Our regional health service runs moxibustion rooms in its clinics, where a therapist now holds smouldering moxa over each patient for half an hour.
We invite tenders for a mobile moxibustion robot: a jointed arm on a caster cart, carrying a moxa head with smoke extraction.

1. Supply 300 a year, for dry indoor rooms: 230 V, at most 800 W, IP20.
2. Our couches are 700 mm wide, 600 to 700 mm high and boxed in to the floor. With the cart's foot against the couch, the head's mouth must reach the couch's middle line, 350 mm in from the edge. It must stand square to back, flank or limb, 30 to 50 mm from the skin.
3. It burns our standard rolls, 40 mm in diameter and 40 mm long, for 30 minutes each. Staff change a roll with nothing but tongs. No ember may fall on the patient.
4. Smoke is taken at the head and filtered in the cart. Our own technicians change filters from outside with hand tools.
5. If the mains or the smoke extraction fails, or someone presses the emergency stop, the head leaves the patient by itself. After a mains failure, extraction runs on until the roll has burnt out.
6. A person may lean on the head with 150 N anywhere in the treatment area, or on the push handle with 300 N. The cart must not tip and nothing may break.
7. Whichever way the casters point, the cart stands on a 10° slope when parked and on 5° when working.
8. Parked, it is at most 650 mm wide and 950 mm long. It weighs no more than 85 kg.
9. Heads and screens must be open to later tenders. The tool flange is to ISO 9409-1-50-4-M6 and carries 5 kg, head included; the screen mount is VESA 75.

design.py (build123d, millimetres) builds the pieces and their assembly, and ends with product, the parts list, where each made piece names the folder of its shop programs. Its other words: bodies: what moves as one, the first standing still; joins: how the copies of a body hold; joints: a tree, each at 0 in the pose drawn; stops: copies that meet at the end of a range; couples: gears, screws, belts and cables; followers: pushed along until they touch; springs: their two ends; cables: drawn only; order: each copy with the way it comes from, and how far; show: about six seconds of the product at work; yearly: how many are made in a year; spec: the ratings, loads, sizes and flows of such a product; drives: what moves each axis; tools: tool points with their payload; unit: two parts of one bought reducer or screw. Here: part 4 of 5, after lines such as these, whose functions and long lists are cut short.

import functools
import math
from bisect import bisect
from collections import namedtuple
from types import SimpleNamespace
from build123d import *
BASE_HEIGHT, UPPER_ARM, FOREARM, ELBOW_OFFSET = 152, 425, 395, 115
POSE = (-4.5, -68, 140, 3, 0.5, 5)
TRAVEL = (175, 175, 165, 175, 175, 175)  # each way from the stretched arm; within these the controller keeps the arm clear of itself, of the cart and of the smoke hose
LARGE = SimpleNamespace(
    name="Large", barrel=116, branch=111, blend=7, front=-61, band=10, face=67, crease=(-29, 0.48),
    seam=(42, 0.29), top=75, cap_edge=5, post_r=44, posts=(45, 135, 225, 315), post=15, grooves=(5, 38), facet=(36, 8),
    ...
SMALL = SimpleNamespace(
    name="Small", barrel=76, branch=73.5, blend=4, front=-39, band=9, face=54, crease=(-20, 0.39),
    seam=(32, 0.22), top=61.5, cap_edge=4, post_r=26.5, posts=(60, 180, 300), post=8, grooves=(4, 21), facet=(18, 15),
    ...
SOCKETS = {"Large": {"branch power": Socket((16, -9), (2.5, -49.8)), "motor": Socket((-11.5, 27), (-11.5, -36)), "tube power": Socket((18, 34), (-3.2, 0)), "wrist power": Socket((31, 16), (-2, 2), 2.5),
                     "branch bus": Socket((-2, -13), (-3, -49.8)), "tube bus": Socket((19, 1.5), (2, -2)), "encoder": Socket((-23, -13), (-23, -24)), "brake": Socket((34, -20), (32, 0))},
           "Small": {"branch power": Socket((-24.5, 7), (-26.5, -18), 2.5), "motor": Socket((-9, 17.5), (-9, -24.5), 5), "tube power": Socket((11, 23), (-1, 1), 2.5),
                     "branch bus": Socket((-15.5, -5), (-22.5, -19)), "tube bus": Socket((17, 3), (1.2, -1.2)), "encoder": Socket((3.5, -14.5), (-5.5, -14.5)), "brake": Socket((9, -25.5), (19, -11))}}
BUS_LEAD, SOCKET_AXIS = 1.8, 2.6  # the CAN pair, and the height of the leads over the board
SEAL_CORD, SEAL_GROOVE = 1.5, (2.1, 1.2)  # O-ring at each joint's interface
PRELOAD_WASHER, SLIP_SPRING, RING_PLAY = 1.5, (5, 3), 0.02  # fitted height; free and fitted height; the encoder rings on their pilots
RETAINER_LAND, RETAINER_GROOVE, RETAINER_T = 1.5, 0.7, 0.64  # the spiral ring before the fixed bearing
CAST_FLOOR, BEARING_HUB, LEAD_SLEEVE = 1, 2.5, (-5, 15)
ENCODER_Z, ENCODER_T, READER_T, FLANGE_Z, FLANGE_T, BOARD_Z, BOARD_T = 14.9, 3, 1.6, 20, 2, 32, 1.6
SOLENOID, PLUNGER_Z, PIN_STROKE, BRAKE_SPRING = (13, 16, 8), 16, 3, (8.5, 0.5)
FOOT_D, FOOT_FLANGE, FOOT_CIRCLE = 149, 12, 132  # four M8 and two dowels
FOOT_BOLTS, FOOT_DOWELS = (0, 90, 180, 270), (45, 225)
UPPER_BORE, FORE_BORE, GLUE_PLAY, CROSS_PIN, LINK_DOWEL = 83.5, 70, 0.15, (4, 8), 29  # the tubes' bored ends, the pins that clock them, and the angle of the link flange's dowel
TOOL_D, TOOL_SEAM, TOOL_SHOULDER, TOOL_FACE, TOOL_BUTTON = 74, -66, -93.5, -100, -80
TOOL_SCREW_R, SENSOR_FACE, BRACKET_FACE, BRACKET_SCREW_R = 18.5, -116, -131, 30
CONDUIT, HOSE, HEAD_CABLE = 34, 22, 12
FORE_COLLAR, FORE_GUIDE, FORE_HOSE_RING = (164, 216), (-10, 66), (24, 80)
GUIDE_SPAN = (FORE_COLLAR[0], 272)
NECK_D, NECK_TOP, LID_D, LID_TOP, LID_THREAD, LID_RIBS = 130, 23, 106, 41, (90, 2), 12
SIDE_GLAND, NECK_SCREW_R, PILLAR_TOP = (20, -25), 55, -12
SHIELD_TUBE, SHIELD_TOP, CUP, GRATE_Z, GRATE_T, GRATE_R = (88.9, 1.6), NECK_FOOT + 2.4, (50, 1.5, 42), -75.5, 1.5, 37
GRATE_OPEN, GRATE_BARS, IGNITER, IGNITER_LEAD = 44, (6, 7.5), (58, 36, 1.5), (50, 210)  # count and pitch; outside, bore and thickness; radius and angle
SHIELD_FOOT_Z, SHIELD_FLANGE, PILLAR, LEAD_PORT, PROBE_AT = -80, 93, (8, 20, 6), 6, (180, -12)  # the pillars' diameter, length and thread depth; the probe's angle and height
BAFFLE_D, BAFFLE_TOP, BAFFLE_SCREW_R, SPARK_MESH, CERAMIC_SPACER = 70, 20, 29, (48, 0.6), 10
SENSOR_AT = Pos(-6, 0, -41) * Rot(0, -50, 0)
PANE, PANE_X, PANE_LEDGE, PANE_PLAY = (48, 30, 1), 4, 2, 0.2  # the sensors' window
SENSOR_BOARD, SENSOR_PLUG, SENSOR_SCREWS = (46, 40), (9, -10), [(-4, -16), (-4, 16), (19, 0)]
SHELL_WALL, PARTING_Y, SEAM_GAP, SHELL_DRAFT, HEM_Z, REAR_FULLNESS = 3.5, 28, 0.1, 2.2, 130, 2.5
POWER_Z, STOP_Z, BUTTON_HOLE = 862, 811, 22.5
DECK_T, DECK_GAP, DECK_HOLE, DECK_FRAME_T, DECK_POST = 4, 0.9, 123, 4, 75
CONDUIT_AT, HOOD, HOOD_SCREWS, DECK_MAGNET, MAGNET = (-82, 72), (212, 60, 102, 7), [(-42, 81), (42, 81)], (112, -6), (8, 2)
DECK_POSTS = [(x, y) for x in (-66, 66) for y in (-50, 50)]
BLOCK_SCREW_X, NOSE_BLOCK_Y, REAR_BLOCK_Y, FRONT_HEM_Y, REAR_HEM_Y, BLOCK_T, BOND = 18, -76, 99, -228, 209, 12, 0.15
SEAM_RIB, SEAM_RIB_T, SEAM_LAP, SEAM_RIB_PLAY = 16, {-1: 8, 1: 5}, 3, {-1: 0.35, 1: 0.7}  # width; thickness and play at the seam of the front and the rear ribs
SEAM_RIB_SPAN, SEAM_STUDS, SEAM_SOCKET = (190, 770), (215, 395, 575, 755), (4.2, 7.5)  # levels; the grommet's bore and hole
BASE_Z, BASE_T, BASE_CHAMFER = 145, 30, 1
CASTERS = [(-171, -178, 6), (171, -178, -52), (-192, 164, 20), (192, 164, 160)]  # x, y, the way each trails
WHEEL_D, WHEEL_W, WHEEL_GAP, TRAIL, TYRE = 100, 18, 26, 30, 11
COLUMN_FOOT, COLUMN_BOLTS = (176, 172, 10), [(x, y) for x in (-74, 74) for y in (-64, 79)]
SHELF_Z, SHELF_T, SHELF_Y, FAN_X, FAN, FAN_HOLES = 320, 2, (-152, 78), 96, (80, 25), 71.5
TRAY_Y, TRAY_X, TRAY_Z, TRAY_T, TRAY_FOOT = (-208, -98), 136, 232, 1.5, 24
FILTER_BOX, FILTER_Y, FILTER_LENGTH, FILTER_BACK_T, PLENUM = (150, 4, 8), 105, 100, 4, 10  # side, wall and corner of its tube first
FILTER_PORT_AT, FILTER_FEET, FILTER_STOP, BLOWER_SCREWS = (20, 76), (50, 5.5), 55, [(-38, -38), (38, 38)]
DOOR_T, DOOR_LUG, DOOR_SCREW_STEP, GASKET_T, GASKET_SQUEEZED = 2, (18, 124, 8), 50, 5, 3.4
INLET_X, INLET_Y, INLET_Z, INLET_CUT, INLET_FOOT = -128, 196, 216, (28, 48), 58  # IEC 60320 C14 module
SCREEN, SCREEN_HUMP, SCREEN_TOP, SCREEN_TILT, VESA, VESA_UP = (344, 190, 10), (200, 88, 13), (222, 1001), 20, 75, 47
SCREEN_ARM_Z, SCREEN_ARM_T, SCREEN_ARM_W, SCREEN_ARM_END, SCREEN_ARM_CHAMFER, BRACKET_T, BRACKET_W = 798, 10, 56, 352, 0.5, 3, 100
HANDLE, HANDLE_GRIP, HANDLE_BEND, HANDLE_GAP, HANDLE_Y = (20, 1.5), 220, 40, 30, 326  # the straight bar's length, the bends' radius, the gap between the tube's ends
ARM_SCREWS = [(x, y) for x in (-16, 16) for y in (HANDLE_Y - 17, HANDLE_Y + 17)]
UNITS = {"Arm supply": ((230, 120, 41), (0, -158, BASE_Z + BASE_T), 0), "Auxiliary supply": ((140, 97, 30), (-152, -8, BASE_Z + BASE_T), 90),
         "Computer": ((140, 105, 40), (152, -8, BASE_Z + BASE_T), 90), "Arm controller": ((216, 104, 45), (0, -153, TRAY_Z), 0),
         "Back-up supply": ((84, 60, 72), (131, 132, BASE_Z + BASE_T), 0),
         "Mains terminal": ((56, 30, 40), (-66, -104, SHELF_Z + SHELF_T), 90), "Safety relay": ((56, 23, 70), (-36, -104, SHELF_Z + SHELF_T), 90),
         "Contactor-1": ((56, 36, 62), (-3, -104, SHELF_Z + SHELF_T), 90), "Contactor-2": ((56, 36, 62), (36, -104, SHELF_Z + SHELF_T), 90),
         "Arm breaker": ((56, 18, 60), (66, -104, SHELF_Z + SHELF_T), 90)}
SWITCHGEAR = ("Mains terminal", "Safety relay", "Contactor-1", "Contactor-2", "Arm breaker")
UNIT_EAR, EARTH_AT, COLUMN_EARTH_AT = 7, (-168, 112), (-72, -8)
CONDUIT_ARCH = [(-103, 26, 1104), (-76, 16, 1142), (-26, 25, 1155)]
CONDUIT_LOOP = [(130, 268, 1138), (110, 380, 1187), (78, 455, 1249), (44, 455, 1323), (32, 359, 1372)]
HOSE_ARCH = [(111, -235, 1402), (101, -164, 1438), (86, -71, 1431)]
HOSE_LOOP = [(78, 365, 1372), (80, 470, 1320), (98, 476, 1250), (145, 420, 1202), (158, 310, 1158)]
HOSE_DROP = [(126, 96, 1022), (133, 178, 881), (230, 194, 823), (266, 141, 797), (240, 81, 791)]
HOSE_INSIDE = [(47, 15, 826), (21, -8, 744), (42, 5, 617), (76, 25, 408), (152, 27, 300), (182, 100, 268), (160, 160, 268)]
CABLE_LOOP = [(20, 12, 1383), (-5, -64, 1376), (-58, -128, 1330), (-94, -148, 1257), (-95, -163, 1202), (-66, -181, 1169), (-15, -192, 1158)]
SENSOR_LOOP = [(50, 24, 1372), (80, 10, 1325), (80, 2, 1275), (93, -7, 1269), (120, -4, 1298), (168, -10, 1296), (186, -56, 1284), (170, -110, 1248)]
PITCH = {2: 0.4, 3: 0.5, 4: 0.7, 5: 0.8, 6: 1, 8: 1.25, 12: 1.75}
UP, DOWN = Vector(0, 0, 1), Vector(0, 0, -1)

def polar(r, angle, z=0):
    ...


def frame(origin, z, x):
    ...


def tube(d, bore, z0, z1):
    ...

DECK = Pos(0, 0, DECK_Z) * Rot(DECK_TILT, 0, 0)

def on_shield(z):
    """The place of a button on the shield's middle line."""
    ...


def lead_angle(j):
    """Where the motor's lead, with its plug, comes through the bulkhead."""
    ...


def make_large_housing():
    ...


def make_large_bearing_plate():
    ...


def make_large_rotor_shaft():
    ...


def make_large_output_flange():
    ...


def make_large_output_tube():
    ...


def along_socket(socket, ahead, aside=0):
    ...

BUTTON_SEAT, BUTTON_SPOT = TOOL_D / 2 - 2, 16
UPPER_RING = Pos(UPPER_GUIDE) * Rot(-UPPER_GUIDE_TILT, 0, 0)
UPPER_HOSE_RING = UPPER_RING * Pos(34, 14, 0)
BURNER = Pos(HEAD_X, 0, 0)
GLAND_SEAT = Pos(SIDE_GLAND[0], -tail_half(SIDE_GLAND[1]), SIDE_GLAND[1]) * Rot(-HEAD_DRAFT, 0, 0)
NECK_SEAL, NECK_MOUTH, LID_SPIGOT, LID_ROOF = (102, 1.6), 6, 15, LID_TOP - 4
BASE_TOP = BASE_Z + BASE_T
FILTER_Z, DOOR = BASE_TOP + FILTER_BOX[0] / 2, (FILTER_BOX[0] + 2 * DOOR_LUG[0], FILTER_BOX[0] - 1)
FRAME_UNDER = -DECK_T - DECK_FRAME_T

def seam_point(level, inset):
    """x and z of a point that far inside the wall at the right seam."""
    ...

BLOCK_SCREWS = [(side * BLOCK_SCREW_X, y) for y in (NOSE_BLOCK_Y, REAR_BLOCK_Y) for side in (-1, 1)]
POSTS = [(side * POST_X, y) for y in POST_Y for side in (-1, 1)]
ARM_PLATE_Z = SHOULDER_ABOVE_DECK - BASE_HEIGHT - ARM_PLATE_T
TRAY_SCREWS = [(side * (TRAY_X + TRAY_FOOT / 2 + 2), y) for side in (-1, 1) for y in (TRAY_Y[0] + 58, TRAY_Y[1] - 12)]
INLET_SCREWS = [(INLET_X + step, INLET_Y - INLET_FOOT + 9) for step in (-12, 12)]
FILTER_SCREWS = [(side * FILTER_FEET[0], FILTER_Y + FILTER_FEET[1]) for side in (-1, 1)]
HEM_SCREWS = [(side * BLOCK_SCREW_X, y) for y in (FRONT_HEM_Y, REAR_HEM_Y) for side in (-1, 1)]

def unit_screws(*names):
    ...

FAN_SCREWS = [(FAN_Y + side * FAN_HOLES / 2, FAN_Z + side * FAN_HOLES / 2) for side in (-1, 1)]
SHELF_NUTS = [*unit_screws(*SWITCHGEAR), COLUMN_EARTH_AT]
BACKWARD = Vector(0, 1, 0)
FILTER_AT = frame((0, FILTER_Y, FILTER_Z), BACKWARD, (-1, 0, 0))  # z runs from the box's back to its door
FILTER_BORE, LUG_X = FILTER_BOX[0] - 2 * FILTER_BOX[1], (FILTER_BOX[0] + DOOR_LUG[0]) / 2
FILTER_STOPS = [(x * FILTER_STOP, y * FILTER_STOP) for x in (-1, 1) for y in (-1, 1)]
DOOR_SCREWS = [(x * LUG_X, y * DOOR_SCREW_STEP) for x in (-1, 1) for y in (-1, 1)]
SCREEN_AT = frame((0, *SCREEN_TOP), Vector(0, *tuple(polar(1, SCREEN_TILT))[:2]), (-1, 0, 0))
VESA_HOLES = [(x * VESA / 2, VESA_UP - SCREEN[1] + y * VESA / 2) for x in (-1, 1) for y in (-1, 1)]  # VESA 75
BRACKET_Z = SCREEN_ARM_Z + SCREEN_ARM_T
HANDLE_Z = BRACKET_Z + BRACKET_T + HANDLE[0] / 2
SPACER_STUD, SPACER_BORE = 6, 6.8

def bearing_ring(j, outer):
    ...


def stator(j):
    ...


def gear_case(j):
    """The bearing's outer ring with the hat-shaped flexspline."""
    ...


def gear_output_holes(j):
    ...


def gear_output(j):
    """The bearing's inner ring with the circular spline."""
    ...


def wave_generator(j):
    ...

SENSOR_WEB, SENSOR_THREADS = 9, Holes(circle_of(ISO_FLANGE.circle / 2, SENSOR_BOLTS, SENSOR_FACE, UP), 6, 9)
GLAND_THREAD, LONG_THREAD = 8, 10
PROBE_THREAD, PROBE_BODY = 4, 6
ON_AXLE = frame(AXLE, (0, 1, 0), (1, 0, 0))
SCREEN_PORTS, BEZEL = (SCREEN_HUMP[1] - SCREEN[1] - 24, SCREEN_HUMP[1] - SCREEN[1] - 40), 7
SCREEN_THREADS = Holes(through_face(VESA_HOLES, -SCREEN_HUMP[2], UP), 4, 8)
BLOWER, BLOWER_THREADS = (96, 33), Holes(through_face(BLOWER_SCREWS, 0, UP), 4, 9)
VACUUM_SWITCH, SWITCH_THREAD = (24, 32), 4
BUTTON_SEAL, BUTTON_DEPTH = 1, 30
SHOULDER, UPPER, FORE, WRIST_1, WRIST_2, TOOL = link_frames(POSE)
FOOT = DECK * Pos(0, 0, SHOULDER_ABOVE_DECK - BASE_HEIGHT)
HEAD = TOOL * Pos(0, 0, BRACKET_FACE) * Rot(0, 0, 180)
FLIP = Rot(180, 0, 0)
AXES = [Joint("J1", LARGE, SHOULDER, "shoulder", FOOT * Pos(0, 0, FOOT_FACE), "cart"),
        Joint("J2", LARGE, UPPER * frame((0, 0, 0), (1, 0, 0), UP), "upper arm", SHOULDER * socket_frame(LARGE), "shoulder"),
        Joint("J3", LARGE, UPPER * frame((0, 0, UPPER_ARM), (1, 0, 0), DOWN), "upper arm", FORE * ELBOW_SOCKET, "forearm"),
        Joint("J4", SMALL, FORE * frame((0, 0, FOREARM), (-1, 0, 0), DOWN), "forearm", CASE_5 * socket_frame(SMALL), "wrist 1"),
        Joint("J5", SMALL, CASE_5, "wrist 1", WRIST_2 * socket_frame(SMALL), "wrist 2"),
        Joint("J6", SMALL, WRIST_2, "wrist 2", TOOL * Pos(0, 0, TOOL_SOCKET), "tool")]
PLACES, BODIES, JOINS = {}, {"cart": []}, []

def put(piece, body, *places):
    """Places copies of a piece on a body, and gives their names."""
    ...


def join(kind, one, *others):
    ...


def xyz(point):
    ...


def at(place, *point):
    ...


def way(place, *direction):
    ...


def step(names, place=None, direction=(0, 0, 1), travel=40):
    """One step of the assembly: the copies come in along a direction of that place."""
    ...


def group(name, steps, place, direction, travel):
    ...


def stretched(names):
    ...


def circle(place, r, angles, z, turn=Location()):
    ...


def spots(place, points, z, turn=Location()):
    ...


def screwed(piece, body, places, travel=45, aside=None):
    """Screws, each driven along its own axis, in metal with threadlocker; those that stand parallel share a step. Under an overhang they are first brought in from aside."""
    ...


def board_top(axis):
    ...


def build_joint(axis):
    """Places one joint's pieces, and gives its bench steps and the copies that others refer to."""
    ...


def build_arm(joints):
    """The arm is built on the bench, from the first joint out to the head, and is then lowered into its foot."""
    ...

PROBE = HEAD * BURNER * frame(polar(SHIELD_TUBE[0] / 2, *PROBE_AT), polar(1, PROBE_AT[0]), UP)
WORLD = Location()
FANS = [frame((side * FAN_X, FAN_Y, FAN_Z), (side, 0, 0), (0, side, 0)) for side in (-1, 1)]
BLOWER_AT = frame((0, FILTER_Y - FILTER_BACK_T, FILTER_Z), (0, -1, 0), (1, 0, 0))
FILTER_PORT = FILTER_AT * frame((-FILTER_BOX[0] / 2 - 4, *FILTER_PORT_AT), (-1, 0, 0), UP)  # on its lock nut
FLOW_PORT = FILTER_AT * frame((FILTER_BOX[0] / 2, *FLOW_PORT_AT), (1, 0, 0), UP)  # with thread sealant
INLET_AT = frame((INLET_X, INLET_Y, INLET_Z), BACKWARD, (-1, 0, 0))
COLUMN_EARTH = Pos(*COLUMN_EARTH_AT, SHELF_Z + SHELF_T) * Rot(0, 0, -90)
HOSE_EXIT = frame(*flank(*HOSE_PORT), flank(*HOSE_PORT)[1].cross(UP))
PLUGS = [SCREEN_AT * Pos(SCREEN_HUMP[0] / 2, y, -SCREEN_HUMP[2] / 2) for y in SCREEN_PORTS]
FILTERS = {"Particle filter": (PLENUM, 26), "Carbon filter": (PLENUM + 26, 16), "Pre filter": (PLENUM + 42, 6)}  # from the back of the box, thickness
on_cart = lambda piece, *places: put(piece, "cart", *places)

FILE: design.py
def build_unit(name, screw_length=10):
    size, place, turn = UNITS[name]
    return [step(on_cart(name.rstrip("-12"), Pos(place) * Rot(0, 0, turn)), WORLD, travel=30), *screwed(f"Button screw M4x{screw_length}", "cart", spots(WORLD, unit_screws(name), place[2] + 2), 15)]


def build_earth(place):
    """A toothed lug under a screw of its own, on a spot that is left bare."""
    return [step(on_cart("Earth lug", place), WORLD), *screwed("Button screw M4x8", "cart", [place * Pos(0, 0, 1)], 15)]

def build_chassis():
    """The steps from the base plate to the arm's foot and the deck frame."""
    down = (0, 0, -1)
    steps = [step(on_cart("Base plate", Pos(0, 0, BASE_Z)))]
    for k, (x, y, turn) in enumerate(CASTERS, 1):
        place = Pos(x, y, 0) * Rot(0, 0, turn)
        axle = place * ON_AXLE
        steps.append(step(on_cart("Caster stem", place) + put("Caster body", f"swivel {k}", place) + put("Caster wheels", f"wheel {k}", axle)
                          + put("Caster tyre", f"wheel {k}", axle * Pos(0, 0, WHEEL_GAP / 2), axle * FLIP * Pos(0, 0, WHEEL_GAP / 2)), WORLD, down, 30))
    tray, tray_nuts = on_cart("Tray", WORLD), on_cart("Clinch nut", *spots(WORLD, unit_screws("Arm controller"), TRAY_Z - TRAY_T, FLIP))
    join("press", tray, tray_nuts)
    steps += [*build_unit("Arm supply"), *build_unit("Auxiliary supply"), *build_unit("Computer"), *build_unit("Back-up supply"),
              *group("tray set", [step(tray), step(tray_nuts, WORLD, down, 10)], WORLD, (0, 0, 1), 70),
              *screwed("Button screw M4x10", "cart", spots(WORLD, TRAY_SCREWS, BASE_TOP + TRAY_T), 15), *build_unit("Arm controller", 8)]
    bracket, inlet = on_cart("Inlet bracket", WORLD), on_cart("Mains inlet", INLET_AT)
    join("snap", bracket, inlet)
    steps += [step(bracket, WORLD), *screwed("Button screw M4x10", "cart", spots(WORLD, INLET_SCREWS, BASE_TOP + TRAY_T), 15), step(inlet, INLET_AT, travel=45),
              *build_earth(Pos(*EARTH_AT, BASE_TOP))]
    feet = spots(WORLD, POSTS, BASE_TOP + COLUMN_FOOT[2])
    plate_, posts = on_cart("Column foot", Pos(0, 0, BASE_TOP)), on_cart("Front post", *feet[:2]) + on_cart("Rear post", *feet[2:])
    shelf, arm, top = on_cart("Shelf", WORLD), on_cart("Screen arm", Pos(0, 0, SCREEN_ARM_Z)), on_cart("Arm plate", DECK * Pos(0, 0, ARM_PLATE_Z))
    for piece in (plate_, shelf, top):  # MIG fillets, in a fixture
        join("weld", piece, posts)
    join("weld", arm, posts[2:])
    nut_sets = [spots(WORLD, SHELF_NUTS, SHELF_Z, FLIP), *[[frame((side * (FAN_X - SHELF_T), y, z), (-side, 0, 0), UP) for y, z in FAN_SCREWS] for side in (-1, 1)]]
    shelf_nuts = [on_cart("Clinch nut", *places) for places in nut_sets]
    join("press", shelf, *shelf_nuts)
    shelf_set = group("shelf set", [step(shelf), *[step(nuts, places[0], travel=10) for nuts, places in zip(shelf_nuts, nut_sets)]], WORLD, (0, 0, 1), 620)
    steps += [*group("column", [step(plate_), step(posts, WORLD), *shelf_set, step(arm, WORLD, travel=140), step(top, DECK)], WORLD, (0, 0, 1), 30),
              *screwed("Cap screw M8x40", "cart", spots(WORLD, COLUMN_BOLTS, BASE_Z, FLIP)), *build_earth(COLUMN_EARTH)]
    steps += [s for name in SWITCHGEAR for s in build_unit(name, 8)]
    for place in FANS:
        steps += [step(on_cart("Fan", place), place), *screwed("Cap screw M4x30", "cart", [frame((place.position.X + math.copysign(FAN[1], place.position.X), y, z), way(place, 0, 0, 1), UP) for y, z in FAN_SCREWS])]
    box, back = on_cart("Filter box", FILTER_AT), on_cart("Filter back", FILTER_AT * Pos(0, 0, -FILTER_BACK_T))
    lugs = on_cart("Door lug", *spots(FILTER_AT, [(-LUG_X, 0), (LUG_X, 0)], FILTER_LENGTH + GASKET_SQUEEZED - DOOR_LUG[2]))
    join("weld", box, back, lugs)  # TIG; the back tight all round
    air = [step(box), step(back, FILTER_AT, down), step(lugs, FILTER_AT), step(on_cart("Blower", BLOWER_AT), BLOWER_AT), *screwed("Button screw M4x12", "cart", spots(BLOWER_AT, BLOWER_SCREWS, -FILTER_BACK_T, FLIP), 15),
           *screwed(f"Spacer M3x{PLENUM}", "cart", spots(FILTER_AT, FILTER_STOPS, 0), 15), step(on_cart("Gland nut M25", FILTER_PORT), FILTER_PORT), step(on_cart("Box fitting", FILTER_PORT), FILTER_PORT),
           *screwed("Vacuum switch", "cart", [FLOW_PORT], 15)]
    steps += [*group("air unit", air, WORLD, (0, 1, 0), 150), *screwed("Cap screw M4x35", "cart", spots(WORLD, FILTER_SCREWS, BASE_Z, FLIP))]
    guard, grip = on_cart("Harness grommet", FOOT), DECK * Pos(*CONDUIT_AT, FRAME_UNDER) * FLIP
    join("snap", top, guard)
    deck = [step(on_cart("Deck frame", DECK * Pos(0, 0, FRAME_UNDER))), step(on_cart("Cable gland", grip), grip)]
    pins = on_cart("Dowel 6x12", *circle(FOOT, FOOT_CIRCLE / 2, FOOT_DOWELS, -6))
    join("press", top, pins)
    return [*steps, step(guard, DECK, travel=20), step(pins, DECK), step(on_cart("Foot", FOOT), DECK), *screwed("Cap screw M8x25", "cart", circle(FOOT, FOOT_CIRCLE / 2, FOOT_BOLTS, FOOT_FLANGE), 90),
            *screwed("Deck spacer", "cart", spots(FOOT, DECK_POSTS, 0)), *group("deck set", deck, DECK, (0, 0, 1), 40), *screwed("Countersunk screw M4x10", "cart", spots(DECK, DECK_POSTS, -DECK_T), 15)]


def build_seams(side, wall):
    """A rib inside each edge of a shell. The ball studs on the front ribs snap through the grommets in the rear ones."""
    steps, lap, lip = [], PARTING_Y + SEAM_LAP, 1
    for hand in (-1, 1):
        middle = lap + side * SEAM_RIB_T[side] / 2 + lip * (side > 0)
        rib = on_cart("Rear seam rib" if side > 0 else "Front seam rib", frame((0, middle + hand * SEAM_RIB_T[side] / 2, 0), (0, -hand, 0), (hand, 0, 0)))
        places = [frame((hand * p.X, lap, p.Y), BACKWARD, UP) for p in (seam_point(level, SEAM_RIB / 2) for level in SEAM_STUDS)]
        join("glue", wall, rib)
        steps.append(step(rib, WORLD, (-hand, -side, 0), 30))
        if side < 0:
            steps += screwed("Ball stud", "cart", places, 15)
        else:
            sockets = on_cart("Stud grommet", *[place * Pos(0, 0, lip) * FLIP for place in places])
            join("snap", rib, sockets)
            JOINS.extend([name, name.replace("Stud grommet", "Ball stud"), "snap"] for name in sockets)
            steps.append(stretched(sockets))
    return steps


def build_shell(side, shell, upper, lower):
    """A shell with its bonded blocks and ribs; gives its name and its bench steps."""
    wall, blocks = on_cart(shell, WORLD), on_cart(upper, DECK) + on_cart(lower, WORLD)
    inserts = on_cart("Insert M4", *spots(DECK, [p for p in BLOCK_SCREWS if p[1] * side > 0], FRAME_UNDER))
    join("glue", wall, blocks)  # gap-filling methacrylate, cured with the shell in its place
    join("press", blocks, inserts)
    return wall, [step(wall), *group(upper.lower() + " set", [step(blocks[:1]), step(inserts, DECK, travel=12)], WORLD, (0, -side, 0), 120), step(blocks[1:], WORLD, (0, -side, 0), 300), *build_seams(side, wall)]


def build_covers():
    """The steps that close the cart: shells, door, deck, screen and handle."""
    down = (0, 0, -1)
    front, steps = build_shell(-1, "Front shell", "Nose block", "Front hem block")
    for name, z in (("Power button", POWER_Z), ("Stop button", STOP_Z)):
        seat = on_shield(z)
        parts = on_cart(name, seat * Pos(0, 0, BUTTON_SEAL - 0.1)) + (on_cart("Power light", seat * Pos(0, 0, BUTTON_SEAL - 0.1)) if z == POWER_Z else [])
        seals = on_cart("Button seal", seat * Pos(0, 0, -0.1), seat * Pos(0, 0, -SHELL_WALL - BUTTON_SEAL))
        steps += [step(seals[:1], seat, travel=10), step(parts, seat, travel=45), step(seals[1:], seat, down, 40), step(on_cart("Button nut", seat * Pos(0, 0, -SHELL_WALL - BUTTON_SEAL)), seat, down, 40)]
    rear, rear_steps = build_shell(1, "Rear shell", "Nape block", "Rear hem block")
    rubber = on_cart("Hose grommet", HOSE_EXIT)
    join("snap", rear, rubber)
    collars = on_cart("Door collar", WORLD) + on_cart("Inlet collar", WORLD)
    join("glue", rear, collars)  # with a methacrylate adhesive
    steps = [{"group": "front set", "steps": steps}, {"put": ["@front set"], "path": [xyz(way(DECK, 0, -34, 0)), [0, -330, 0]]},
             *group("rear set", [*rear_steps, step(collars, WORLD, (0, -1, 0), 80), stretched(rubber)], WORLD, (0, 1, 0), 320),
             *screwed("Cap screw M5x20", "cart", spots(WORLD, HEM_SCREWS, BASE_Z - BLOCK_T, FLIP)), *screwed("Countersunk screw M4x10", "cart", spots(DECK, BLOCK_SCREWS, -DECK_T), 20, lambda place: way(DECK, -200, 0, 0))]
    for name, (depth, _) in FILTERS.items():
        cassette = on_cart(name, FILTER_AT * Pos(0, 0, depth))
        join("press", ["Filter box-1"], cassette)
        steps.append(step(cassette, FILTER_AT, travel=140))
    door_at = FILTER_AT * Pos(0, 0, FILTER_LENGTH + GASKET_SQUEEZED)
    gasket, door = on_cart("Door gasket", door_at * Pos(0, 0, -GASKET_T)), on_cart("Service door", door_at)
    join("glue", door, gasket)
    steps += [*group("door set", [step(door), step(gasket, door_at, down)], door_at, (0, 0, 1), 50), *screwed("Button screw M4x10", "cart", spots(door_at, DOOR_SCREWS, DOOR_T))]
    for side, name in ((-1, "Left deck cover"), (1, "Right deck cover")):
        cover, magnet = on_cart(name, DECK), on_cart("Magnet", DECK * Pos(side * DECK_MAGNET[0], DECK_MAGNET[1], -DECK_T))
        join("glue", cover, magnet)
        join("magnet", magnet, ["Deck frame-1"])
        steps += [{"group": name.lower() + " set", "steps": [step(cover), step(magnet, DECK, down)]}, {"put": [f"@{name.lower()} set"], "path": [xyz(way(DECK, 0, 0, DECK_T + 1.5)), [side * 180, 0, 0]]}]
    steps += [step(on_cart("Conduit hood", DECK), DECK, (0, 1, 0.2), 60), *screwed("Button screw M4x12", "cart", spots(DECK, HOOD_SCREWS, HOOD[3] - 3), 15)]
    case, plugs = on_cart("Screen", SCREEN_AT), on_cart("Video plug", PLUGS[0]) + on_cart("Touch plug", PLUGS[1])
    join("press", case, plugs)
    bracket, handle = on_cart("Screen bracket", WORLD), on_cart("Handle", Pos(0, 0, HANDLE_Z))
    ends = on_cart("Tube plug", *[frame((side * HANDLE_GAP / 2, HANDLE_Y, HANDLE_Z), (-side, 0, 0), UP) for side in (-1, 1)])
    join("weld", bracket, handle)  # MIG, along both sides of each end
    join("press", handle, ends)
    stand = group("handle set", [step(bracket), step(handle, WORLD), step(ends[:1], WORLD, (1, 0, 0), 12), step(ends[1:], WORLD, (-1, 0, 0), 12)], SCREEN_AT, (0, -1, -1), 40)
    display = [step(case + on_cart("Screen glass", SCREEN_AT * Pos(0, -SCREEN[1] / 2, SCREEN[2] - 2))), *stand, *screwed("Button screw M4x10", "cart", spots(SCREEN_AT, VESA_HOLES, -SCREEN_HUMP[2] - BRACKET_T, FLIP))]
    return [*steps, *group("screen set", display, WORLD, (0, 1, 1), 40), *screwed("Button screw M6x12", "cart", spots(WORLD, ARM_SCREWS, BRACKET_Z + BRACKET_T)), step(plugs, PLUGS[0], (1, 0, 0), 15)]


JOINT_SETS = [build_joint(axis) for axis in AXES]
ORDER = [*build_chassis(), *build_arm(JOINT_SETS), *build_covers()]


def copies(name, piece):
    return [place * piece for place in PLACES[name]]


# ================================================================ cables
def wire(d, finish, *corners, sweep=8):
    """A cable through corners (body, point), each rounded as widely as its legs allow, to sweep diameters."""
    points = [Vector(p) for _, p in corners]
    legs = [b - a for a, b in zip(points, points[1:])]
    bends = [0, *(math.tan(math.radians(a.get_angle(b)) / 2) for a, b in zip(legs, legs[1:])), 0]
    through = [[corners[0][0], points[0], legs[0]]]
    for k in range(1, len(points) - 1):
        radius = min(sweep * d, *(0.98 * legs[i].length / max(bends[i] + bends[i + 1], 1e-9) for i in (k - 1, k)))
        for leg, sign in ((legs[k - 1], -1), (legs[k], 1))[:2 if bends[k] > 1e-3 else 1]:
            point = points[k] + leg.normalized() * (sign * radius * bends[k])
            if (point - through[-1][1]).length > d / 2:
                through.append([corners[k][0], point, leg])
    through = [t for t in through if (t[1] - points[-1]).length > d / 2] + [[corners[-1][0], points[-1], legs[-1]]]
    return {"d": d, "finish": finish, "through": [[body, xyz(p), xyz(heading.normalized())] for body, p, heading in through]}


def hose(d, finish, *stops):
    """A hose or hanging cable through stops (body, point, heading); without a heading it runs on smoothly."""
    points = [Vector(stop[1]) for stop in stops]
    headings = [Vector(s[2]) if len(s) > 2 else (points[k + 1] - points[k]).normalized() + (points[k] - points[k - 1]).normalized() for k, s in enumerate(stops)]
    return {"d": d, "finish": finish, "through": [[s[0], xyz(p), xyz(h.normalized())] for s, p, h in zip(stops, points, headings)]}


PAIR = ("red PVC", "black PVC")


def from_socket(axis, name):
    """A lead's first two corners: its end in the socket, and the point over the place where it turns down."""
    socket = SOCKETS[axis.size.name][name]
    return [(axis.case_body, at(board_top(axis), p.X, p.Y, SOCKET_AXIS)) for p in (along_socket(socket, 5), Vector(socket.drop))]


def under_socket(axis, name, z):
    """The point at that height of the joint under the place where a lead turns down."""
    return at(axis.case * Rot(0, 0, axis.size.board_turn), *SOCKETS[axis.size.name][name].drop, z)


def through_branch(axis, lead):
    """From a drive board down to the branch's axis."""
    return [*from_socket(axis, "branch " + lead), (axis.case_body, under_socket(axis, "branch " + lead, 0))]


def through_tube(axis, name):
    """From a drive board forward through the output tube, where the harness has its length to twist."""
    return [*from_socket(axis, name), (axis.output_body, under_socket(axis, name, axis.size.output_z - axis.size.web))]


def joint_leads(axis):
    j, body, reader = axis.size, axis.case_body, axis.size.bulkhead[1] + FLANGE_Z + FLANGE_T + READER_T / 2
    corner, centre = under_socket(axis, "encoder", reader), at(axis.case, 0, 0, reader)
    (_, plug), (_, coil) = from_socket(axis, "brake")
    winding = at(axis.case, *polar(min(j.lead_hole[1], j.stator[0] / 2 - j.motor_lead), lead_angle(j), j.stator[3] + j.winding - 0.5))
    return [wire(j.motor_lead, "black PVC", *from_socket(axis, "motor"), (body, under_socket(axis, "motor", j.bulkhead[0] + j.motor_lead)), (body, winding), sweep=3.2),
            wire(0.5, "orange plastic", *from_socket(axis, "encoder"), (body, corner), (body, centre + (corner - centre).normalized() * (j.encoder / 2 - 1.5)), sweep=3.2),
            *[wire(1.2, finish, *[(body, p + way(axis.case, 0, 0, rise)) for p in (plug, coil + (plug - coil).normalized() * SOLENOID[0] / 2)]) for finish, rise in zip(PAIR, (-0.7, 0.7))]]


def harness():
    """A twisted power pair and a CAN pair run side by side from the controller to the first board, and from board to board."""
    j1, j2, j3, j4, j5, j6 = AXES
    leads = []
    for lead, wrist_feed, finish, thick, thin, x in (("power", "wrist power", "red PVC", LARGE.power_lead, SMALL.power_lead, -3), ("bus", "tube bus", "blue PVC", BUS_LEAD, BUS_LEAD, 3)):
        inward, outward = lambda axis: through_tube(axis, "tube " + lead), lambda axis: through_branch(axis, lead)
        below = under_socket(j1, "tube " + lead, -BASE_HEIGHT - 30)
        base = [("cart", p) for p in (below, (x, 6, 780), (x, 6, 430), (x, -170, 430), *drop(lid("Arm controller", x, -30), 330))]
        bend = [("forearm", at(FORE, 0, math.copysign(3, at(FORE.inverse(), *under_socket(j3, wrist_feed, 0)).Y), 0))]
        lengths = [(thick, inward(j1) + base), (thick, outward(j1) + inward(j2)[::-1]), (thick, outward(j2) + outward(j3)[::-1]),
                   (thin, through_tube(j3, wrist_feed) + bend + outward(j4)[::-1]), (thin, inward(j4) + outward(j5)[::-1]), (thin, inward(j5) + outward(j6)[::-1])]
        leads += [wire(d, finish, *corners, sweep=3.2) for d, corners in lengths]
    button = [("tool", at(TOOL, 0, y, TOOL_BUTTON + z)) for y, z in ((-3, 12), (-3, 0), (BUTTON_SEAT - 20, 0))]
    return [*leads, wire(BUS_LEAD, "black PVC", *through_tube(j6, "tube bus"), *button, sweep=3.2)]


def lid(name, along_it, across=0):
    """A terminal on top of a boxed unit."""
    size, place, turn = UNITS[name]
    return at(Pos(place) * Rot(0, 0, turn), along_it, across, size[2])


def cart_wire(d, finish, *points):
    return wire(d, finish, *[("cart", p) for p in points])


def hop(d, finish, start, height, *points):
    """A cart cable that rises from a terminal to that height before it goes on."""
    return cart_wire(d, finish, start, (start.X, start.Y, height), *points)


def drop(end, height):
    return (end.X, end.Y, height), end


def hose_tie():
    """A cable tie binds the smoke hose to the conduit, behind the elbow."""
    conduit, smoke, run = Vector(CONDUIT_LOOP[2]), Vector(HOSE_LOOP[2]), (Vector(CONDUIT_LOOP[3]) - Vector(CONDUIT_LOOP[1])).normalized()
    across = (smoke - conduit - run * (smoke - conduit).dot(run)).normalized()
    turn = lambda angle: across.rotate(Axis((0, 0, 0), run), angle)
    arcs = [(conduit, CONDUIT, (180, 230, 280)), (smoke, HOSE, (280, 0, 80)), (conduit, CONDUIT, (80, 130, 172))]
    return hose(2, "white plastic", *[("upper arm", centre + turn(angle) * (d / 2 + 1), turn(angle + 90)) for centre, d, angles in arcs for angle in angles])

def all_cables():
    supply_y, supply_z = UNITS["Arm supply"][1][1] + UNITS["Arm supply"][0][1] / 2, BASE_TOP + 28
    button = lambda z, depth: at(on_shield(z), 0, 0, -depth)
    cart = [cart_wire(6, "grey PVC", at(INLET_AT, 0, 8, -36), (INLET_X, 110, INLET_Z + 8), (-92, 60, 350), (-72, 20, 400), *drop(lid("Mains terminal", 18), 400)),
            cart_wire(3, "green PVC", at(INLET_AT, 8, -14, -36), (INLET_X - 8, 112, INLET_Z - 14), (EARTH_AT[0] + 26, EARTH_AT[1], BASE_TOP + 4), (EARTH_AT[0] + 10, EARTH_AT[1], BASE_TOP + 2)),
            hop(3, "green PVC", lid("Mains terminal", 8, 10), 380, at(COLUMN_EARTH, 52, 0, 58), at(COLUMN_EARTH, 34, 0, 3), at(COLUMN_EARTH, 10, 0, 2)),
            hop(4, "orange PVC", lid("Auxiliary supply", 42, -24), 330, (-80, 28, 400), (-80, -96, 424), *drop(lid("Safety relay", 8), 424)),
            hop(5, "grey PVC", lid("Mains terminal", -4), 385, (-100, -108, 385), (-100, -108, 315), (-92, -74, 270), (-92, -74, supply_z), (-92, supply_y, supply_z)),
            hop(5, "red PVC", lid("Back-up supply", -34, -22), 280, (78, 62, 280), (78, 62, supply_z), (78, supply_y, supply_z)),
            hop(5, "red PVC", lid("Back-up supply", -20, -22), 296, (98, 40, 296), (98, -96, 296), (98, -96, 408), *drop(lid("Arm breaker", 16), 408)),
            hop(4, "red PVC", lid("Back-up supply", -34, -8), 309, (84, 90, 309), (-172, 90, 309), *drop(lid("Auxiliary supply", 58, 20), 270)),
            hop(3, "blue PVC", lid("Back-up supply", -6, -22), 286, (108, 40, 286), (108, -60, 286), (108, -90, 304), *drop(lid("Arm controller", 104, 30), 304)),
            hop(5, "red PVC", lid("Arm breaker", -16), 408, *drop(lid("Contactor-2", 16, -8), 408)),
            hop(5, "red PVC", lid("Contactor-2", -16, -8), 408, *drop(lid("Contactor-1", 16, -8), 408)),
            hop(5, "red PVC", lid("Contactor-1", -16, -8), 410, *drop(lid("Arm controller", 48, -20), 410)),
            hop(2.5, "blue PVC", lid("Safety relay", 0, -5), 404, *drop(lid("Contactor-1", 0, 10), 404)),
            hop(2.5, "blue PVC", lid("Safety relay", -6, 5), 418, *drop(lid("Contactor-2", 14, 12), 418)),
            hop(2, "grey PVC", lid("Safety relay", -12, -6), 402, *drop(lid("Contactor-1", -12, 10), 402)),
            hop(2, "grey PVC", lid("Contactor-1", -21, 10), 394, *drop(lid("Contactor-2", -21, 10), 394)),
            hop(2, "grey PVC", lid("Contactor-2", -26, 0), 400, *drop(lid("Safety relay", -26, -7), 400)),
            hop(4, "orange PVC", lid("Safety relay", 25, 6), 440, (-84, 0, 440), (-84, 110, 370), *[at(FLOW_PORT, x, y, VACUUM_SWITCH[1] + z) for x, y, z in ((-30, -45, 18), (0, -5, 18), (0, -5, 0))]),
            hop(4, "orange PVC", lid("Arm controller", -84, 12), 296, (-84, -60, 296), (-84, 110, 296), *[at(FLOW_PORT, x, 4, VACUUM_SWITCH[1] + z) for x, z in ((-40, 18), (0, 18), (0, 0))]),
            cart_wire(1.5, "yellow PVC", at(BLOWER_AT, -BLOWER[0] / 2, 0, 22), at(BLOWER_AT, -74, 0, 22), (-74, -70, FILTER_Z), (-74, -80, 296), *drop(lid("Arm controller", -74, 34), 296)),
            hop(3, "blue PVC", lid("Safety relay", -18), 412, *drop(lid("Arm controller", -16, -22), 412)),
            hop(4, "orange PVC", lid("Auxiliary supply", -55, -24), 300, *drop(lid("Arm controller", -96, 30), 300)),
            hop(4, "orange PVC", lid("Auxiliary supply", 0, -24), 240, *drop(lid("Computer", 0, 30), 240)),
            hop(5, "blue PVC", lid("Computer", -55, 20), 300, *drop(lid("Arm controller", 98, 10), 300)),
            hop(4, "yellow PVC", lid("Safety relay", 18), 470, (0, -38, 560), (0, -38, STOP_Z - 30), button(STOP_Z, BUTTON_DEPTH + 26), button(STOP_Z, BUTTON_DEPTH + 7)),
            hop(3, "grey PVC", lid("Arm controller", 20, -26), 440, (24, -76, 620), at(on_shield(POWER_Z), 24, 0, 6 - BUTTON_DEPTH), at(on_shield(POWER_Z), 8.5, 0, 6 - BUTTON_DEPTH)),
            *[cart_wire(1.5, finish, at(place, 0, -FAN[0] / 2, FAN[1] / 2 + shift), *drop(lid("Auxiliary supply", 30 + shift, -30) if k == 0 else lid("Computer", shift - 28, 30), 280))
              for k, place in enumerate(FANS) for finish, shift in zip(PAIR, (-1.5, 1.5))],
            *[cart_wire(2, finish, at(BLOWER_AT, -BLOWER[0] / 2, 0, 16 + shift), at(BLOWER_AT, -100, 0, 16 + shift), *drop(lid("Auxiliary supply", 55 - shift, -24), FILTER_Z)) for finish, shift in zip(PAIR, (-1.5, 1.5))]]
    for d, finish, place, length, reach, x in ((4, "black PVC", PLUGS[0], 32, 70, -8), (3, "white PVC", PLUGS[1], 16, 46, -2)):
        low = -SCREEN[1] - 6 - SCREEN_PORTS[PLUGS.index(place)]
        cart.append(cart_wire(d, finish, at(place, length, 0, 0), at(place, reach, 0, 0), at(place, reach, low, 0), at(place, 0, low + 3, -4), at(place, -60, low + 6, -18), (x, 200, BRACKET_Z + 3), (x, 40, BRACKET_Z + 8), (x, 16, BRACKET_Z + 8),
                              (x, 16, 420), (x, 16, 270), *drop(lid("Computer", 44 - x, 2 * x), 270)))
    fore = lambda x, y, z: at(FORE, x, y, z)
    along_fore, along_upper, deck_up = way(FORE, 0, 0, 1), way(UPPER * UPPER_RING, 0, 0, 1), way(DECK, 0, 0, 1)
    burner, side = HEAD * BURNER, HEAD * GLAND_SEAT
    outside = [
        hose(CONDUIT, "white corrugated plastic", ("cart", at(DECK, *CONDUIT_AT, 2), deck_up), *[("cart", p) for p in CONDUIT_ARCH], ("upper arm", (UPPER * UPPER_RING).position, along_upper), *[("upper arm", p) for p in CONDUIT_LOOP],
             ("forearm", fore(*FORE_GUIDE, GUIDE_SPAN[0] - 10), along_fore), ("forearm", fore(*FORE_GUIDE, GUIDE_SPAN[1] - 12), along_fore)),
        hose(HOSE, "grey corrugated plastic", ("tool", at(burner, 0, 0, LID_ROOF), way(HEAD, 0, 0, 1)), ("tool", at(burner, 0, 0, LID_TOP + 60), way(HEAD, 0, 0, 1)), ("tool", HOSE_ARCH[0]), *[("forearm", p) for p in HOSE_ARCH[1:]],
             ("forearm", fore(*FORE_HOSE_RING, GUIDE_SPAN[1] - 16), -along_fore), ("forearm", fore(*FORE_HOSE_RING, GUIDE_SPAN[0]), -along_fore), *[("upper arm", p) for p in HOSE_LOOP],
             ("upper arm", (UPPER * UPPER_HOSE_RING).position, -along_upper), ("upper arm", HOSE_DROP[0]), *[("cart", p) for p in HOSE_DROP[1:]], ("cart", HOSE_EXIT.position, way(HOSE_EXIT, 0, 0, -1)), *[("cart", p) for p in HOSE_INSIDE],
             ("cart", at(FILTER_PORT, 0, 0, 32), (-1, 0, 0)), ("cart", at(FILTER_PORT, 0, 0, -8), (-1, 0, 0))),
        hose(HEAD_CABLE, "#e6e4da plastic", ("forearm", fore(*FORE_GUIDE, GUIDE_SPAN[1] - 12), along_fore), *[("forearm", p) for p in CABLE_LOOP[:3]], *[("tool", p) for p in CABLE_LOOP[3:]],
             ("tool", at(side, 0, -34, 0), way(HEAD, 0, 1, 0)), ("tool", at(side, 0, GLAND_THREAD, 0), way(HEAD, 0, 1, 0))),
        hose(4, "black PVC", ("forearm", fore(FORE_GUIDE[0] + 10, FORE_GUIDE[1] - 5, GUIDE_SPAN[1]), along_fore), *[("forearm", p) for p in SENSOR_LOOP[:5]], *[("tool", p) for p in SENSOR_LOOP[5:]],
             ("tool", at(TOOL, TOOL_D / 2, 0, (TOOL_SHOULDER + SENSOR_FACE) / 2), way(TOOL, -1, 0, 0))),
        hop(HEAD_CABLE, "#e6e4da plastic", lid("Arm controller", -70, -24), 450, (-66, -4, 560), (-66, -4, 790), (-98, 30, 880), *[at(DECK, *CONDUIT_AT, z) for z in (-62, -31, 2)]),
        wire(3, "grey PVC", *[("tool", p) for p in (at(side, -2, GLAND_THREAD, 2), at(HEAD, 8, -22, -12), *[at(HEAD * SENSOR_AT, *SENSOR_PLUG, BOARD_T + z) for z in (32, 5)])]),
        wire(1.6, "white silicone", *[("tool", p) for p in (at(side, 0, GLAND_THREAD, 3.5), at(HEAD, SIDE_GLAND[0], -24, SIDE_GLAND[1] + 3.5), at(PROBE, 0, 0, 28), at(PROBE, 0, 0, PROBE_BODY))], sweep=4),
        *[wire(1.8, "white glass fibre", *[("tool", p) for p in (at(side, 3 + shift, GLAND_THREAD, 0), at(HEAD, 24 + shift, -21 - shift, SIDE_GLAND[1]),
                                                           *[at(burner * Rot(0, 0, IGNITER_LEAD[1]), r, shift, z) for r, z in ((IGNITER_LEAD[0], -40), (IGNITER_LEAD[0], GRATE_Z), (IGNITER[0] / 2, GRATE_Z))])], sweep=4)
          for shift in (-1.1, 1.1)]]
    return [*harness(), *(lead for axis in AXES for lead in joint_leads(axis)), *cart, *outside, hose_tie()]


# ================================================================ the product
WHITE, ALUMINIUM, STEEL, HEAT_PROOF = "#eeeff1 paint", "aluminium 6061-T6", "mild steel S235", "PBT-GF30 V0"
IVORY, GREY_BAND, FRAME_PAINT = "#dedec4 plastic", "#55585f rubber", "light grey paint"


def made(name, material, finish, **more):
    return {name: {"folder": name.lower().replace(" ", "_"), "material": material, "finish": finish, **more}}


def bought(name, what, finish, material=None, grams=None, threads=None, **more):
    words = {"bought": what, "finish": finish, "material": material, "grams": grams, "threads": threads, **more}
    return {name: {key: value for key, value in words.items() if value is not None}}


def thread(male, d, z0, z1, pitch=None):
    return {"male": male, "d": d, "pitch": pitch or PITCH[d], "from": [0, 0, z0], "to": [0, 0, z1]}


def threads_in(holes):
    return [{"male": False, "d": holes.d, "pitch": PITCH[holes.d], "from": xyz(p), "to": xyz(p + heading * holes.depth)} for p, heading in holes.places]


def spacer_threads(size, length):
    return [thread(True, size, 0, -SPACER_STUD), thread(False, size, length, length - SPACER_BORE)]


def joint_pieces(j, stator_g, magnets_g, case_g, output_g, wave_g):
    n, bearing, encoder = j.name, "BEARING " + j.bearing[0], f"off-axis magnetic absolute encoder {j.encoder}, 19 bit, 3.3 V"
    return {**made(f"{n} housing", "aluminium A356", WHITE), **made(f"{n} cap", "ABS", "#eeeff1 plastic"), **made(f"{n} seam ring", "rubber NBR", GREY_BAND),
            **made(f"{n} bearing plate", ALUMINIUM, "aluminium"), **made(f"{n} rotor shaft", "steel C45", "steel"), **made(f"{n} output flange", "aluminium 7075-T6", "aluminium"),
            **made(f"{n} output tube", ALUMINIUM, "aluminium"), **made(f"{n} brake star", "spring steel", "blackened steel"), **made(f"{n} brake sleeve", "phosphor bronze", "bronze"),
            **made(f"{n} encoder flange", "aluminium 5052-H32", "aluminium"), **made(f"{n} drive board", "FR4", "green"),
            **bought(f"{n} stator", j.motor, "copper", "copper", stator_g), **bought(f"{n} magnet ring", j.motor, "dark grey paint", "steel", magnets_g),
            **bought(f"{n} gear case", j.reducer, "steel", "steel", case_g), **bought(f"{n} gear output", j.reducer, "steel", "steel", output_g, threads_in(gear_output_holes(j))),
            **bought(f"{n} wave generator", j.reducer, "blackened steel", "steel", wave_g), **bought(f"{n} bearing inner ring", bearing, "steel"), **bought(f"{n} bearing outer ring", bearing, "steel"),
            **bought(f"{n} wave spring", f"nested wave spring {j.bearing[1]} x {j.washer[0]}, {SLIP_SPRING[0]} free, {j.washer[1]} N at {SLIP_SPRING[1]}", "blackened steel", "spring steel", round(j.washer[1] / 70)),
            **bought(f"{n} wave washer", f"bearing preload wave washer for a {j.bearing[2]} bore, 3 free, 40 N at {PRELOAD_WASHER}", "blackened steel", "spring steel", 1),
            **bought(f"{n} retaining ring", f"single-turn spiral retaining ring for a {j.bearing[2]} bore, {RETAINER_T} thick", "steel", "spring steel"),
            **bought(f"{n} V-ring", f"V-ring seal V-{j.v_ring[0]}A", "black rubber", "rubber NBR"),
            **bought(f"{n} lead sleeve", f"slit nylon sleeve {j.lead_hole[0]} x {j.lead_hole[0] - 2} x {LEAD_SLEEVE[1] - LEAD_SLEEVE[0]}", "white plastic", "PA6"),
            **bought(f"{n} circlip", f"circlip DIN 471 {j.bearing[1]}", "blackened steel", "spring steel"),
            **bought(f"{n} rotor encoder ring", f"magnetic encoder ring {j.encoder} x {j.bearing[1] - 1}", "blackened steel", "steel"), **bought(f"{n} output encoder ring", f"magnetic encoder ring {j.encoder} x {j.tube[0] - 1}", "blackened steel", "steel"),
            **bought(f"{n} rotor reader", f"{encoder}, bore {j.tube[0] + 3}", "green plastic", "FR4", 3), **bought(f"{n} output reader", f"{encoder}, bore {j.tube[0] + 6}", "green plastic", "FR4", 3),
            **bought(f"{n} support bush", f"flanged plain bush {j.tube[0]} x {j.tube[0] + 3}", "yellow plastic", "acetal (POM)"),
            **bought(f"{n} cable bush", f"split nylon cable bush for a {j.tube[0] - 2 * j.tube[1]:g} bore", "black plastic", "PA6"),
            **bought(f"{n} O-ring", f"ORING {j.socket - 3}x{SEAL_CORD}", "black rubber", "rubber NBR"), **bought(f"{n} dowel", f"ISO2338 {j.dowel[0]}x8", "steel")}


def screw_pieces():
    standards = {"Cap screw": "ISO4762", "Button screw": "ISO7380", "Countersunk screw": "ISO10642", "Tapping screw": "TAPPING"}
    return {name: {"bought": f"{standards[kind]} {size}", "finish": "blackened steel" if kind == "Cap screw" else "steel"} for name in PLACES for kind, _, size in [name.rpartition(" ")] if kind in standards}


CASTER, MONITOR, START = f"twin-wheel medical castor 100 mm, 80 kg, offset {TRAIL}, with total lock and M12 stem", "14 inch touch monitor 12 V 10 W", "illuminated push button 22 mm, 24 V"
COIL = "tubular push solenoid 12 V 2.5 W, 25 W at 10 % duty, 3 mm stroke, M8 x 0.75 nose"
PIECES = {
    **joint_pieces(LARGE, 460, 100, 620, 640, 160), **joint_pieces(SMALL, 120, 30, 210, 125, 40), **screw_pieces(),
    "Forearm band": {"folder": "small_seam_ring", "material": "rubber NBR", "finish": "#eeeff1 rubber"},
    **made("Brake pin", "alloy steel 42CrMo4", "steel"), **made("Foot", ALUMINIUM, WHITE), **made("Link flange", ALUMINIUM, WHITE), **made("Upper tube", ALUMINIUM, WHITE), **made("Elbow", "aluminium A356", WHITE),
    **made("Fore tube", ALUMINIUM, WHITE), **made("Wrist plug", ALUMINIUM, WHITE), **made("Tool housing", ALUMINIUM, "aluminium"), **made("Tool flange", ALUMINIUM, "aluminium"), **made("Head bracket", ALUMINIUM, "aluminium"),
    **made("Upper guide", "PETG", "#eeeff1 plastic"), **made("Upper strap", "PETG", "#eeeff1 plastic"), **made("Fore guide", "PETG", "#eeeff1 plastic"), **made("Fore strap", "PETG", "#eeeff1 plastic"),
    **made("Head body", HEAT_PROOF, IVORY), **made("Head bottom", HEAT_PROOF, "#d5dad6 plastic"), **made("Outlet", HEAT_PROOF, "#d3d4bd plastic"),
    **made("Neck", "phenolic laminate", "#dfe3d5 paint", threads=[thread(False, LID_THREAD[0], NECK_TOP - NECK_MOUTH, NECK_TOP - LID_SPIGOT - 1, LID_THREAD[1])]),
    **made("Lid", HEAT_PROOF, "#cfd4d4 plastic", threads=[thread(True, LID_THREAD[0], NECK_TOP - LID_SPIGOT, NECK_TOP - 3.2, LID_THREAD[1])]),
    **made("Heat shield", "stainless steel 304", "steel"), **made("Shield flange", "stainless steel 304", "steel"), **made("Grate", "stainless steel 304", "steel"), **made("Moxa cup", "stainless steel 304", "steel"), **made("Basket bail", "stainless steel 304", "steel"),
    **made("Basket guide", "stainless steel 304", "steel"), **made("Baffle", "stainless steel 304", "steel"), **made("Sensor board", "FR4", "green"), **made("Sensor mount", "ABS", "black plastic"),
    **made("Front shell", "ABS", WHITE), **made("Rear shell", "ABS", WHITE), **made("Left deck cover", "ABS", "#eeeff1 plastic"), **made("Right deck cover", "ABS", "#eeeff1 plastic"), **made("Conduit hood", "PETG", "#eeeff1 plastic"),
    **made("Nose block", "ABS", "white plastic"), **made("Nape block", "ABS", "white plastic"), **made("Front hem block", "ABS", "white plastic"), **made("Rear hem block", "ABS", "white plastic"),
    **made("Door collar", "PA12", "#eeeff1 plastic"), **made("Inlet collar", "PA12", "#eeeff1 plastic"), **made("Front seam rib", "ABS", "black plastic"), **made("Rear seam rib", "ABS", "black plastic"),
    **bought("Ball stud", "panel ball stud M4", "zinc steel", "steel", 2, [thread(True, 4, 0, -7)]), **bought("Stud grommet", "ball stud grommet 7.5 x 4.2", "black rubber", "rubber EPDM"),
    **made("Base plate", STEEL, FRAME_PAINT), **made("Column foot", STEEL, FRAME_PAINT), **made("Front post", STEEL, FRAME_PAINT), **made("Rear post", STEEL, FRAME_PAINT), **made("Shelf", STEEL, FRAME_PAINT),
    **made("Screen arm", STEEL, FRAME_PAINT), **made("Arm plate", STEEL, FRAME_PAINT), **made("Deck frame", STEEL, "black paint"), **made("Tray", "galvanised steel DX51D", "zinc steel"),
    **made("Inlet bracket", "galvanised steel DX51D", "zinc steel"), **made("Filter box", STEEL, FRAME_PAINT), **made("Filter back", STEEL, FRAME_PAINT), **made("Door lug", STEEL, FRAME_PAINT),
    **made("Service door", "steel DC01", WHITE), **made("Door gasket", "foam", "black foam"), **made("Screen bracket", STEEL, FRAME_PAINT), **made("Handle", STEEL, FRAME_PAINT),
    **bought("Tube plug", "ribbed end plug for tube 20 x 1.5", "grey plastic", "HDPE"), **bought("Harness grommet", "split strain-relief grommet 36 x 11", "black rubber", "rubber EPDM"),
    **made("Brake spring", "stainless steel 304", "steel"), **made("Long brake pin", "alloy steel 42CrMo4", "steel"), **bought("Solenoid plunger", COIL, "steel", "steel", 3),
    **bought("Brake solenoid", COIL, "zinc steel", "steel", 12, [thread(True, SOLENOID[2], 0, -FLANGE_T - 0.5, 0.75)]),
    **{name: piece for length in (8, 10, 15, 20) for name, piece in bought(f"Spacer M3x{length}", f"hexagon spacer M3 x {length}, male-female", "brass", "brass", None, spacer_threads(3, length)).items()},
    **bought("Deck spacer", f"hexagon spacer M4 x {DECK_POST}, male-female", "zinc steel", "steel", None, spacer_threads(4, DECK_POST)),
    **bought("Ceramic spacer", f"steatite stand-off M3 x {CERAMIC_SPACER:g}, male-female", "white ceramic", "ceramic", 1.5, spacer_threads(3, CERAMIC_SPACER)),
    **bought("Igniter pillar", "steatite pillar {} x {}, M3 in both ends".format(*PILLAR), "white ceramic", "ceramic", 2.5, [thread(False, 3, 0, PILLAR[2]), thread(False, 3, PILLAR[1], PILLAR[1] - PILLAR[2])]),
    **bought("Lead bush", f"steatite shoulder bush {LEAD_PORT} x 4.2", "white ceramic", "ceramic", 0.2),
    **bought("Smoke probe", "Pt1000 screw-in probe M3, to 400 C", "steel", "stainless steel 304", 2, [thread(True, 3, 0, -PROBE_THREAD)]),
    **bought("Sensor window", "calcium fluoride window {} x {} x {}, clear from red to thermal infrared".format(*PANE), "clear", "glass", 4.5),
    **bought("Cross pin", "ISO2338 {}x{}".format(*CROSS_PIN), "steel"), **bought("Dowel 6x10", "diamond locating pin 6 x 10, lands 1.5 wide", "steel", "steel", 2), **bought("Dowel 6x12", "ISO2338 6x12", "steel"), **bought("Insert M3", "INSERT M3x4", "brass"), **bought("Insert M4", "INSERT M4x6", "brass"),
    **bought("Clinch nut", "CLINCH M4", "zinc steel"), **bought("Magnet", "MAGNET 8x2", "chrome"), **bought("Lid seal", "ORING 97x2", "red rubber", "silicone"),
    **bought("Free drive button", "push button 12 mm, 24 V", "steel", "stainless steel 304", 8, [thread(True, 12, 0, -8, 1)]),
    **bought("Force sensor", "six-axis force sensor 200 N, 24 V 2 W, ISO 9409-1-50-4-M6", "aluminium", "aluminium", 230, threads_in(SENSOR_THREADS)),
    **bought("Conduit end seal", "end bush for 34 mm corrugated conduit", "black rubber", "rubber EPDM"), **bought("Hose grommet", "open grommet 25 x 22", "grey rubber", "rubber EPDM"),
    **bought("Cable gland", "cable gland M20 x 1.5", "#cfd0cf plastic", "PA6", 12, [thread(True, 20, 0, -GLAND_THREAD, 1.5)]), **bought("Gland nut M20", "lock nut M20 x 1.5", "#cfd0cf plastic", "PA6", 2, [thread(False, 20, 0, -4, 1.5)]),
    **bought("Lid fitting", "swivel fitting M25 x 1.5 for corrugated hose 22", "#cfd0cf plastic", "PA6", 18, [thread(True, 25, 0, -LONG_THREAD, 1.5)]),
    **bought("Box fitting", "fitting M25 x 1.5 for corrugated hose 22", "#cfd0cf plastic", "PA6", 16, [thread(True, 25, 0, -GLAND_THREAD, 1.5)]), **bought("Gland nut M25", "lock nut M25 x 1.5", "chrome", "brass", 10, [thread(False, 25, 0, -4, 1.5)]),
    **bought("Igniter", "thick-film ring igniter 24 V 80 W with thermal fuse and glass-fibre insulated nickel leads for 450 C", "steel", "stainless steel 304", 20), **bought("Ash screen", "rimmed stainless mesh disc 82, 0.4 mm weave", "steel", "stainless steel 304", 6),
    **bought("Spark mesh", "stainless mesh sleeve 48 x 17, 0.8 mm weave", "steel", "stainless steel 304", 3),
    **bought("Bayonet stud", "shoulder screw DIN 923 M3 x 3", "steel", "stainless steel 304", 1, [thread(True, 3, 0, -4)]), **bought("Moxa roll", "moxa roll 40 x 40", "#b59a62 paint", "paper", 20, prop=True),
    **bought("Caster stem", CASTER, "#e4e4e0 plastic", "steel", 110, [thread(True, 12, BASE_Z, BASE_Z + 18)]), **bought("Caster body", CASTER, "#e4e4e0 plastic", "PA6", 170),
    **bought("Caster wheels", CASTER, "#dcdcd6 plastic", "PA6", 150), **bought("Caster tyre", CASTER, "#4b4d52 rubber", "TPU", 55),
    **bought("Arm supply", "medical power supply 230 V to 48 V 750 W", "aluminium", "aluminium", 1500), **bought("Auxiliary supply", "DC converter 48 V to 24 V 200 W", "aluminium", "aluminium", 600),
    **bought("Back-up supply", "DC UPS 48 V 20 A with a 50 Wh lithium pack, its protection and thermistor, mains-fail contact and sounder", "dark grey paint", "aluminium", 700),
    **bought("Vacuum switch", "vacuum switch 24 V, M10 x 1, its 5 A contact closed from 200 to 600 Pa", "black plastic", "PBT-GF30", 45, [thread(True, 10, 0, -SWITCH_THREAD, 1)]),
    **bought("Computer", "fanless industrial computer 24 V 20 W", "black paint", "aluminium", 900), **bought("Arm controller", "six-axis robot controller 48 V 15 W with brake chopper and I/O", "dark grey paint", "aluminium", 1400),
    **bought("Mains terminal", "mains filter and terminal block 250 V 10 A", "grey plastic", "PA6", 120), **bought("Safety relay", "two-channel safety relay 24 V with feedback loop, two instant and two 1.5 s off-delayed contacts of 6 A", "yellow plastic", "PA6", 130),
    **bought("Arm breaker", "DC circuit breaker 60 V 13 A", "grey plastic", "PA6", 90), **bought("Contactor", "DC contactor 48 V 30 A with mirror contact, coil 24 V", "black plastic", "PA6", 220), **bought("Mains inlet", "IEC 60320 C14 inlet with cord lock, switch, two 6.3 A fuses and insulating boot", "black plastic", "PA6", 45),
    **bought("Earth lug", "toothed ring terminal M4", "brass", "brass", 1), **bought("Fan", "fan 80 x 25, 24 V 2 W", "black plastic", "PBT-GF30", 80), **bought("Blower", "blower 97 x 33, 24 V 20 W, with tacho lead", "black plastic", "PBT-GF30", 190, threads_in(BLOWER_THREADS)),
    **bought("Pre filter", "G4 filter pad 142 x 142 x 6 with pull strap", "white felt", "felt", 10), **bought("Carbon filter", "activated carbon filter cassette 142 x 142 x 16 with pull strap", "black felt", "felt", 180),
    **bought("Particle filter", "H13 filter cassette 142 x 142 x 26 with pull strap", "white felt", "felt", 110),
    **bought("Power button", START, "chrome", "stainless steel 304", 30, [thread(True, 22, 0, -14, 1)]), **bought("Power light", START, "#19a6f5 plastic", "PC", 1),
    **bought("Stop button", "emergency stop button 22 mm, two break contacts, 24 V", "#8e1626 paint", "aluminium", 50, [thread(True, 22, 0, -14, 1)]),
    **bought("Button seal", "flat rubber washer 22 x 26", "black rubber", "rubber NBR"), **bought("Button nut", "lock nut M22 x 1", "chrome", "brass", 5, [thread(False, 22, 0, -4, 1)]),
    **bought("Screen", MONITOR, "#b9babd paint", "aluminium", 900, threads_in(SCREEN_THREADS)), **bought("Screen glass", MONITOR, "black plastic", "glass", 250),
    **bought("Video plug", "HDMI plug", "black plastic", "PVC", 8), **bought("Touch plug", "USB-C plug", "white plastic", "PVC", 4)}

HINGES = [("cart", "shoulder", SHOULDER, UP), ("shoulder", "upper arm", UPPER, (1, 0, 0)), ("upper arm", "forearm", FORE, (1, 0, 0)),
          ("forearm", "wrist 1", WRIST_1, (1, 0, 0)), ("wrist 1", "wrist 2", WRIST_1, UP), ("wrist 2", "tool", TOOL, UP)]


def hinge(name, on, moves, place, axis, **more):
    return {"name": name, "type": "hinge", "on": on, "moves": moves, "at": xyz(place.position), "axis": xyz(way(place, *axis)), **more}


def all_joints():
    joints = [hinge(axis.name, *link, range=[-travel - angle, travel - angle]) for axis, link, travel, angle in zip(AXES, HINGES, TRAVEL, POSE)]
    joints += [hinge(axis.name + " rotor", axis.case_body, axis.name + " rotor", axis.case, UP) for axis in AXES]
    joints += [hinge(axis.name + " star", axis.name + " rotor", axis.name + " star", axis.case, UP, holds_by=parts.slip) for axis, parts in zip(AXES, JOINT_SETS)]
    joints += [{**hinge(axis.name + slide, axis.case_body, axis.name + slide, parts.brake, UP, range=[0, PIN_STROKE]), "type": "slide"} for axis, parts in zip(AXES, JOINT_SETS) for slide in (" plunger", " brake")]
    for k, place in enumerate(PLACES["Caster stem"], 1):
        joints += [hinge(f"swivel {k}", "cart", f"swivel {k}", place, UP, holds_by=[f"Caster body-{k}", f"Caster stem-{k}"]),
                   hinge(f"wheel {k}", f"swivel {k}", f"wheel {k}", place * ON_AXLE, UP, holds_by=[f"Caster wheels-{k}", f"Caster body-{k}"])]
    return joints


SESSION = [(-23, 74, -17, -55, 6, 0, 1.4), (25, 83, -28, -54, -6, 0, 1.3), (3, 75, -18, -57, 0, 0, 0.7), (3, 83, -17, -66, 0, 0, 0.4), (3, 75, -18, -57, 0, 0, 0.4),
           (3, 76, -19, -56, 0, -88, 0.8), (3, 74, -17, -57, 0, 88, 1.3), (0, 0, 0, 0, 0, 0, 1.2)]

if __name__ == "__main__":
    assembly = Compound(children=[
        *copies("Large housing", make_large_housing()),  # Large housing
        *copies("Large stator", stator(LARGE)),  # Large stator
        *copies("Large rotor shaft", make_large_rotor_shaft()),  # Large rotor shaft
        *copies("Large magnet ring", tube(LARGE.stator[1] - 1, LARGE.shaft[1], *LARGE.stator[2:])),  # Large magnet ring
        *copies("Large bearing inner ring", bearing_ring(LARGE, False)),  # Large bearing inner ring
        *copies("Large bearing outer ring", bearing_ring(LARGE, True)),  # Large bearing outer ring
        *copies("Large bearing plate", make_large_bearing_plate()),  # Large bearing plate
        *copies("Large gear case", gear_case(LARGE)),  # Large gear case
        *copies("Large gear output", gear_output(LARGE)),  # Large gear output
        *copies("Large wave generator", wave_generator(LARGE)),  # Large wave generator
        *copies("Large output flange", make_large_output_flange()),  # Large output flange
        *copies("Large output tube", make_large_output_tube()),  # Large output tube
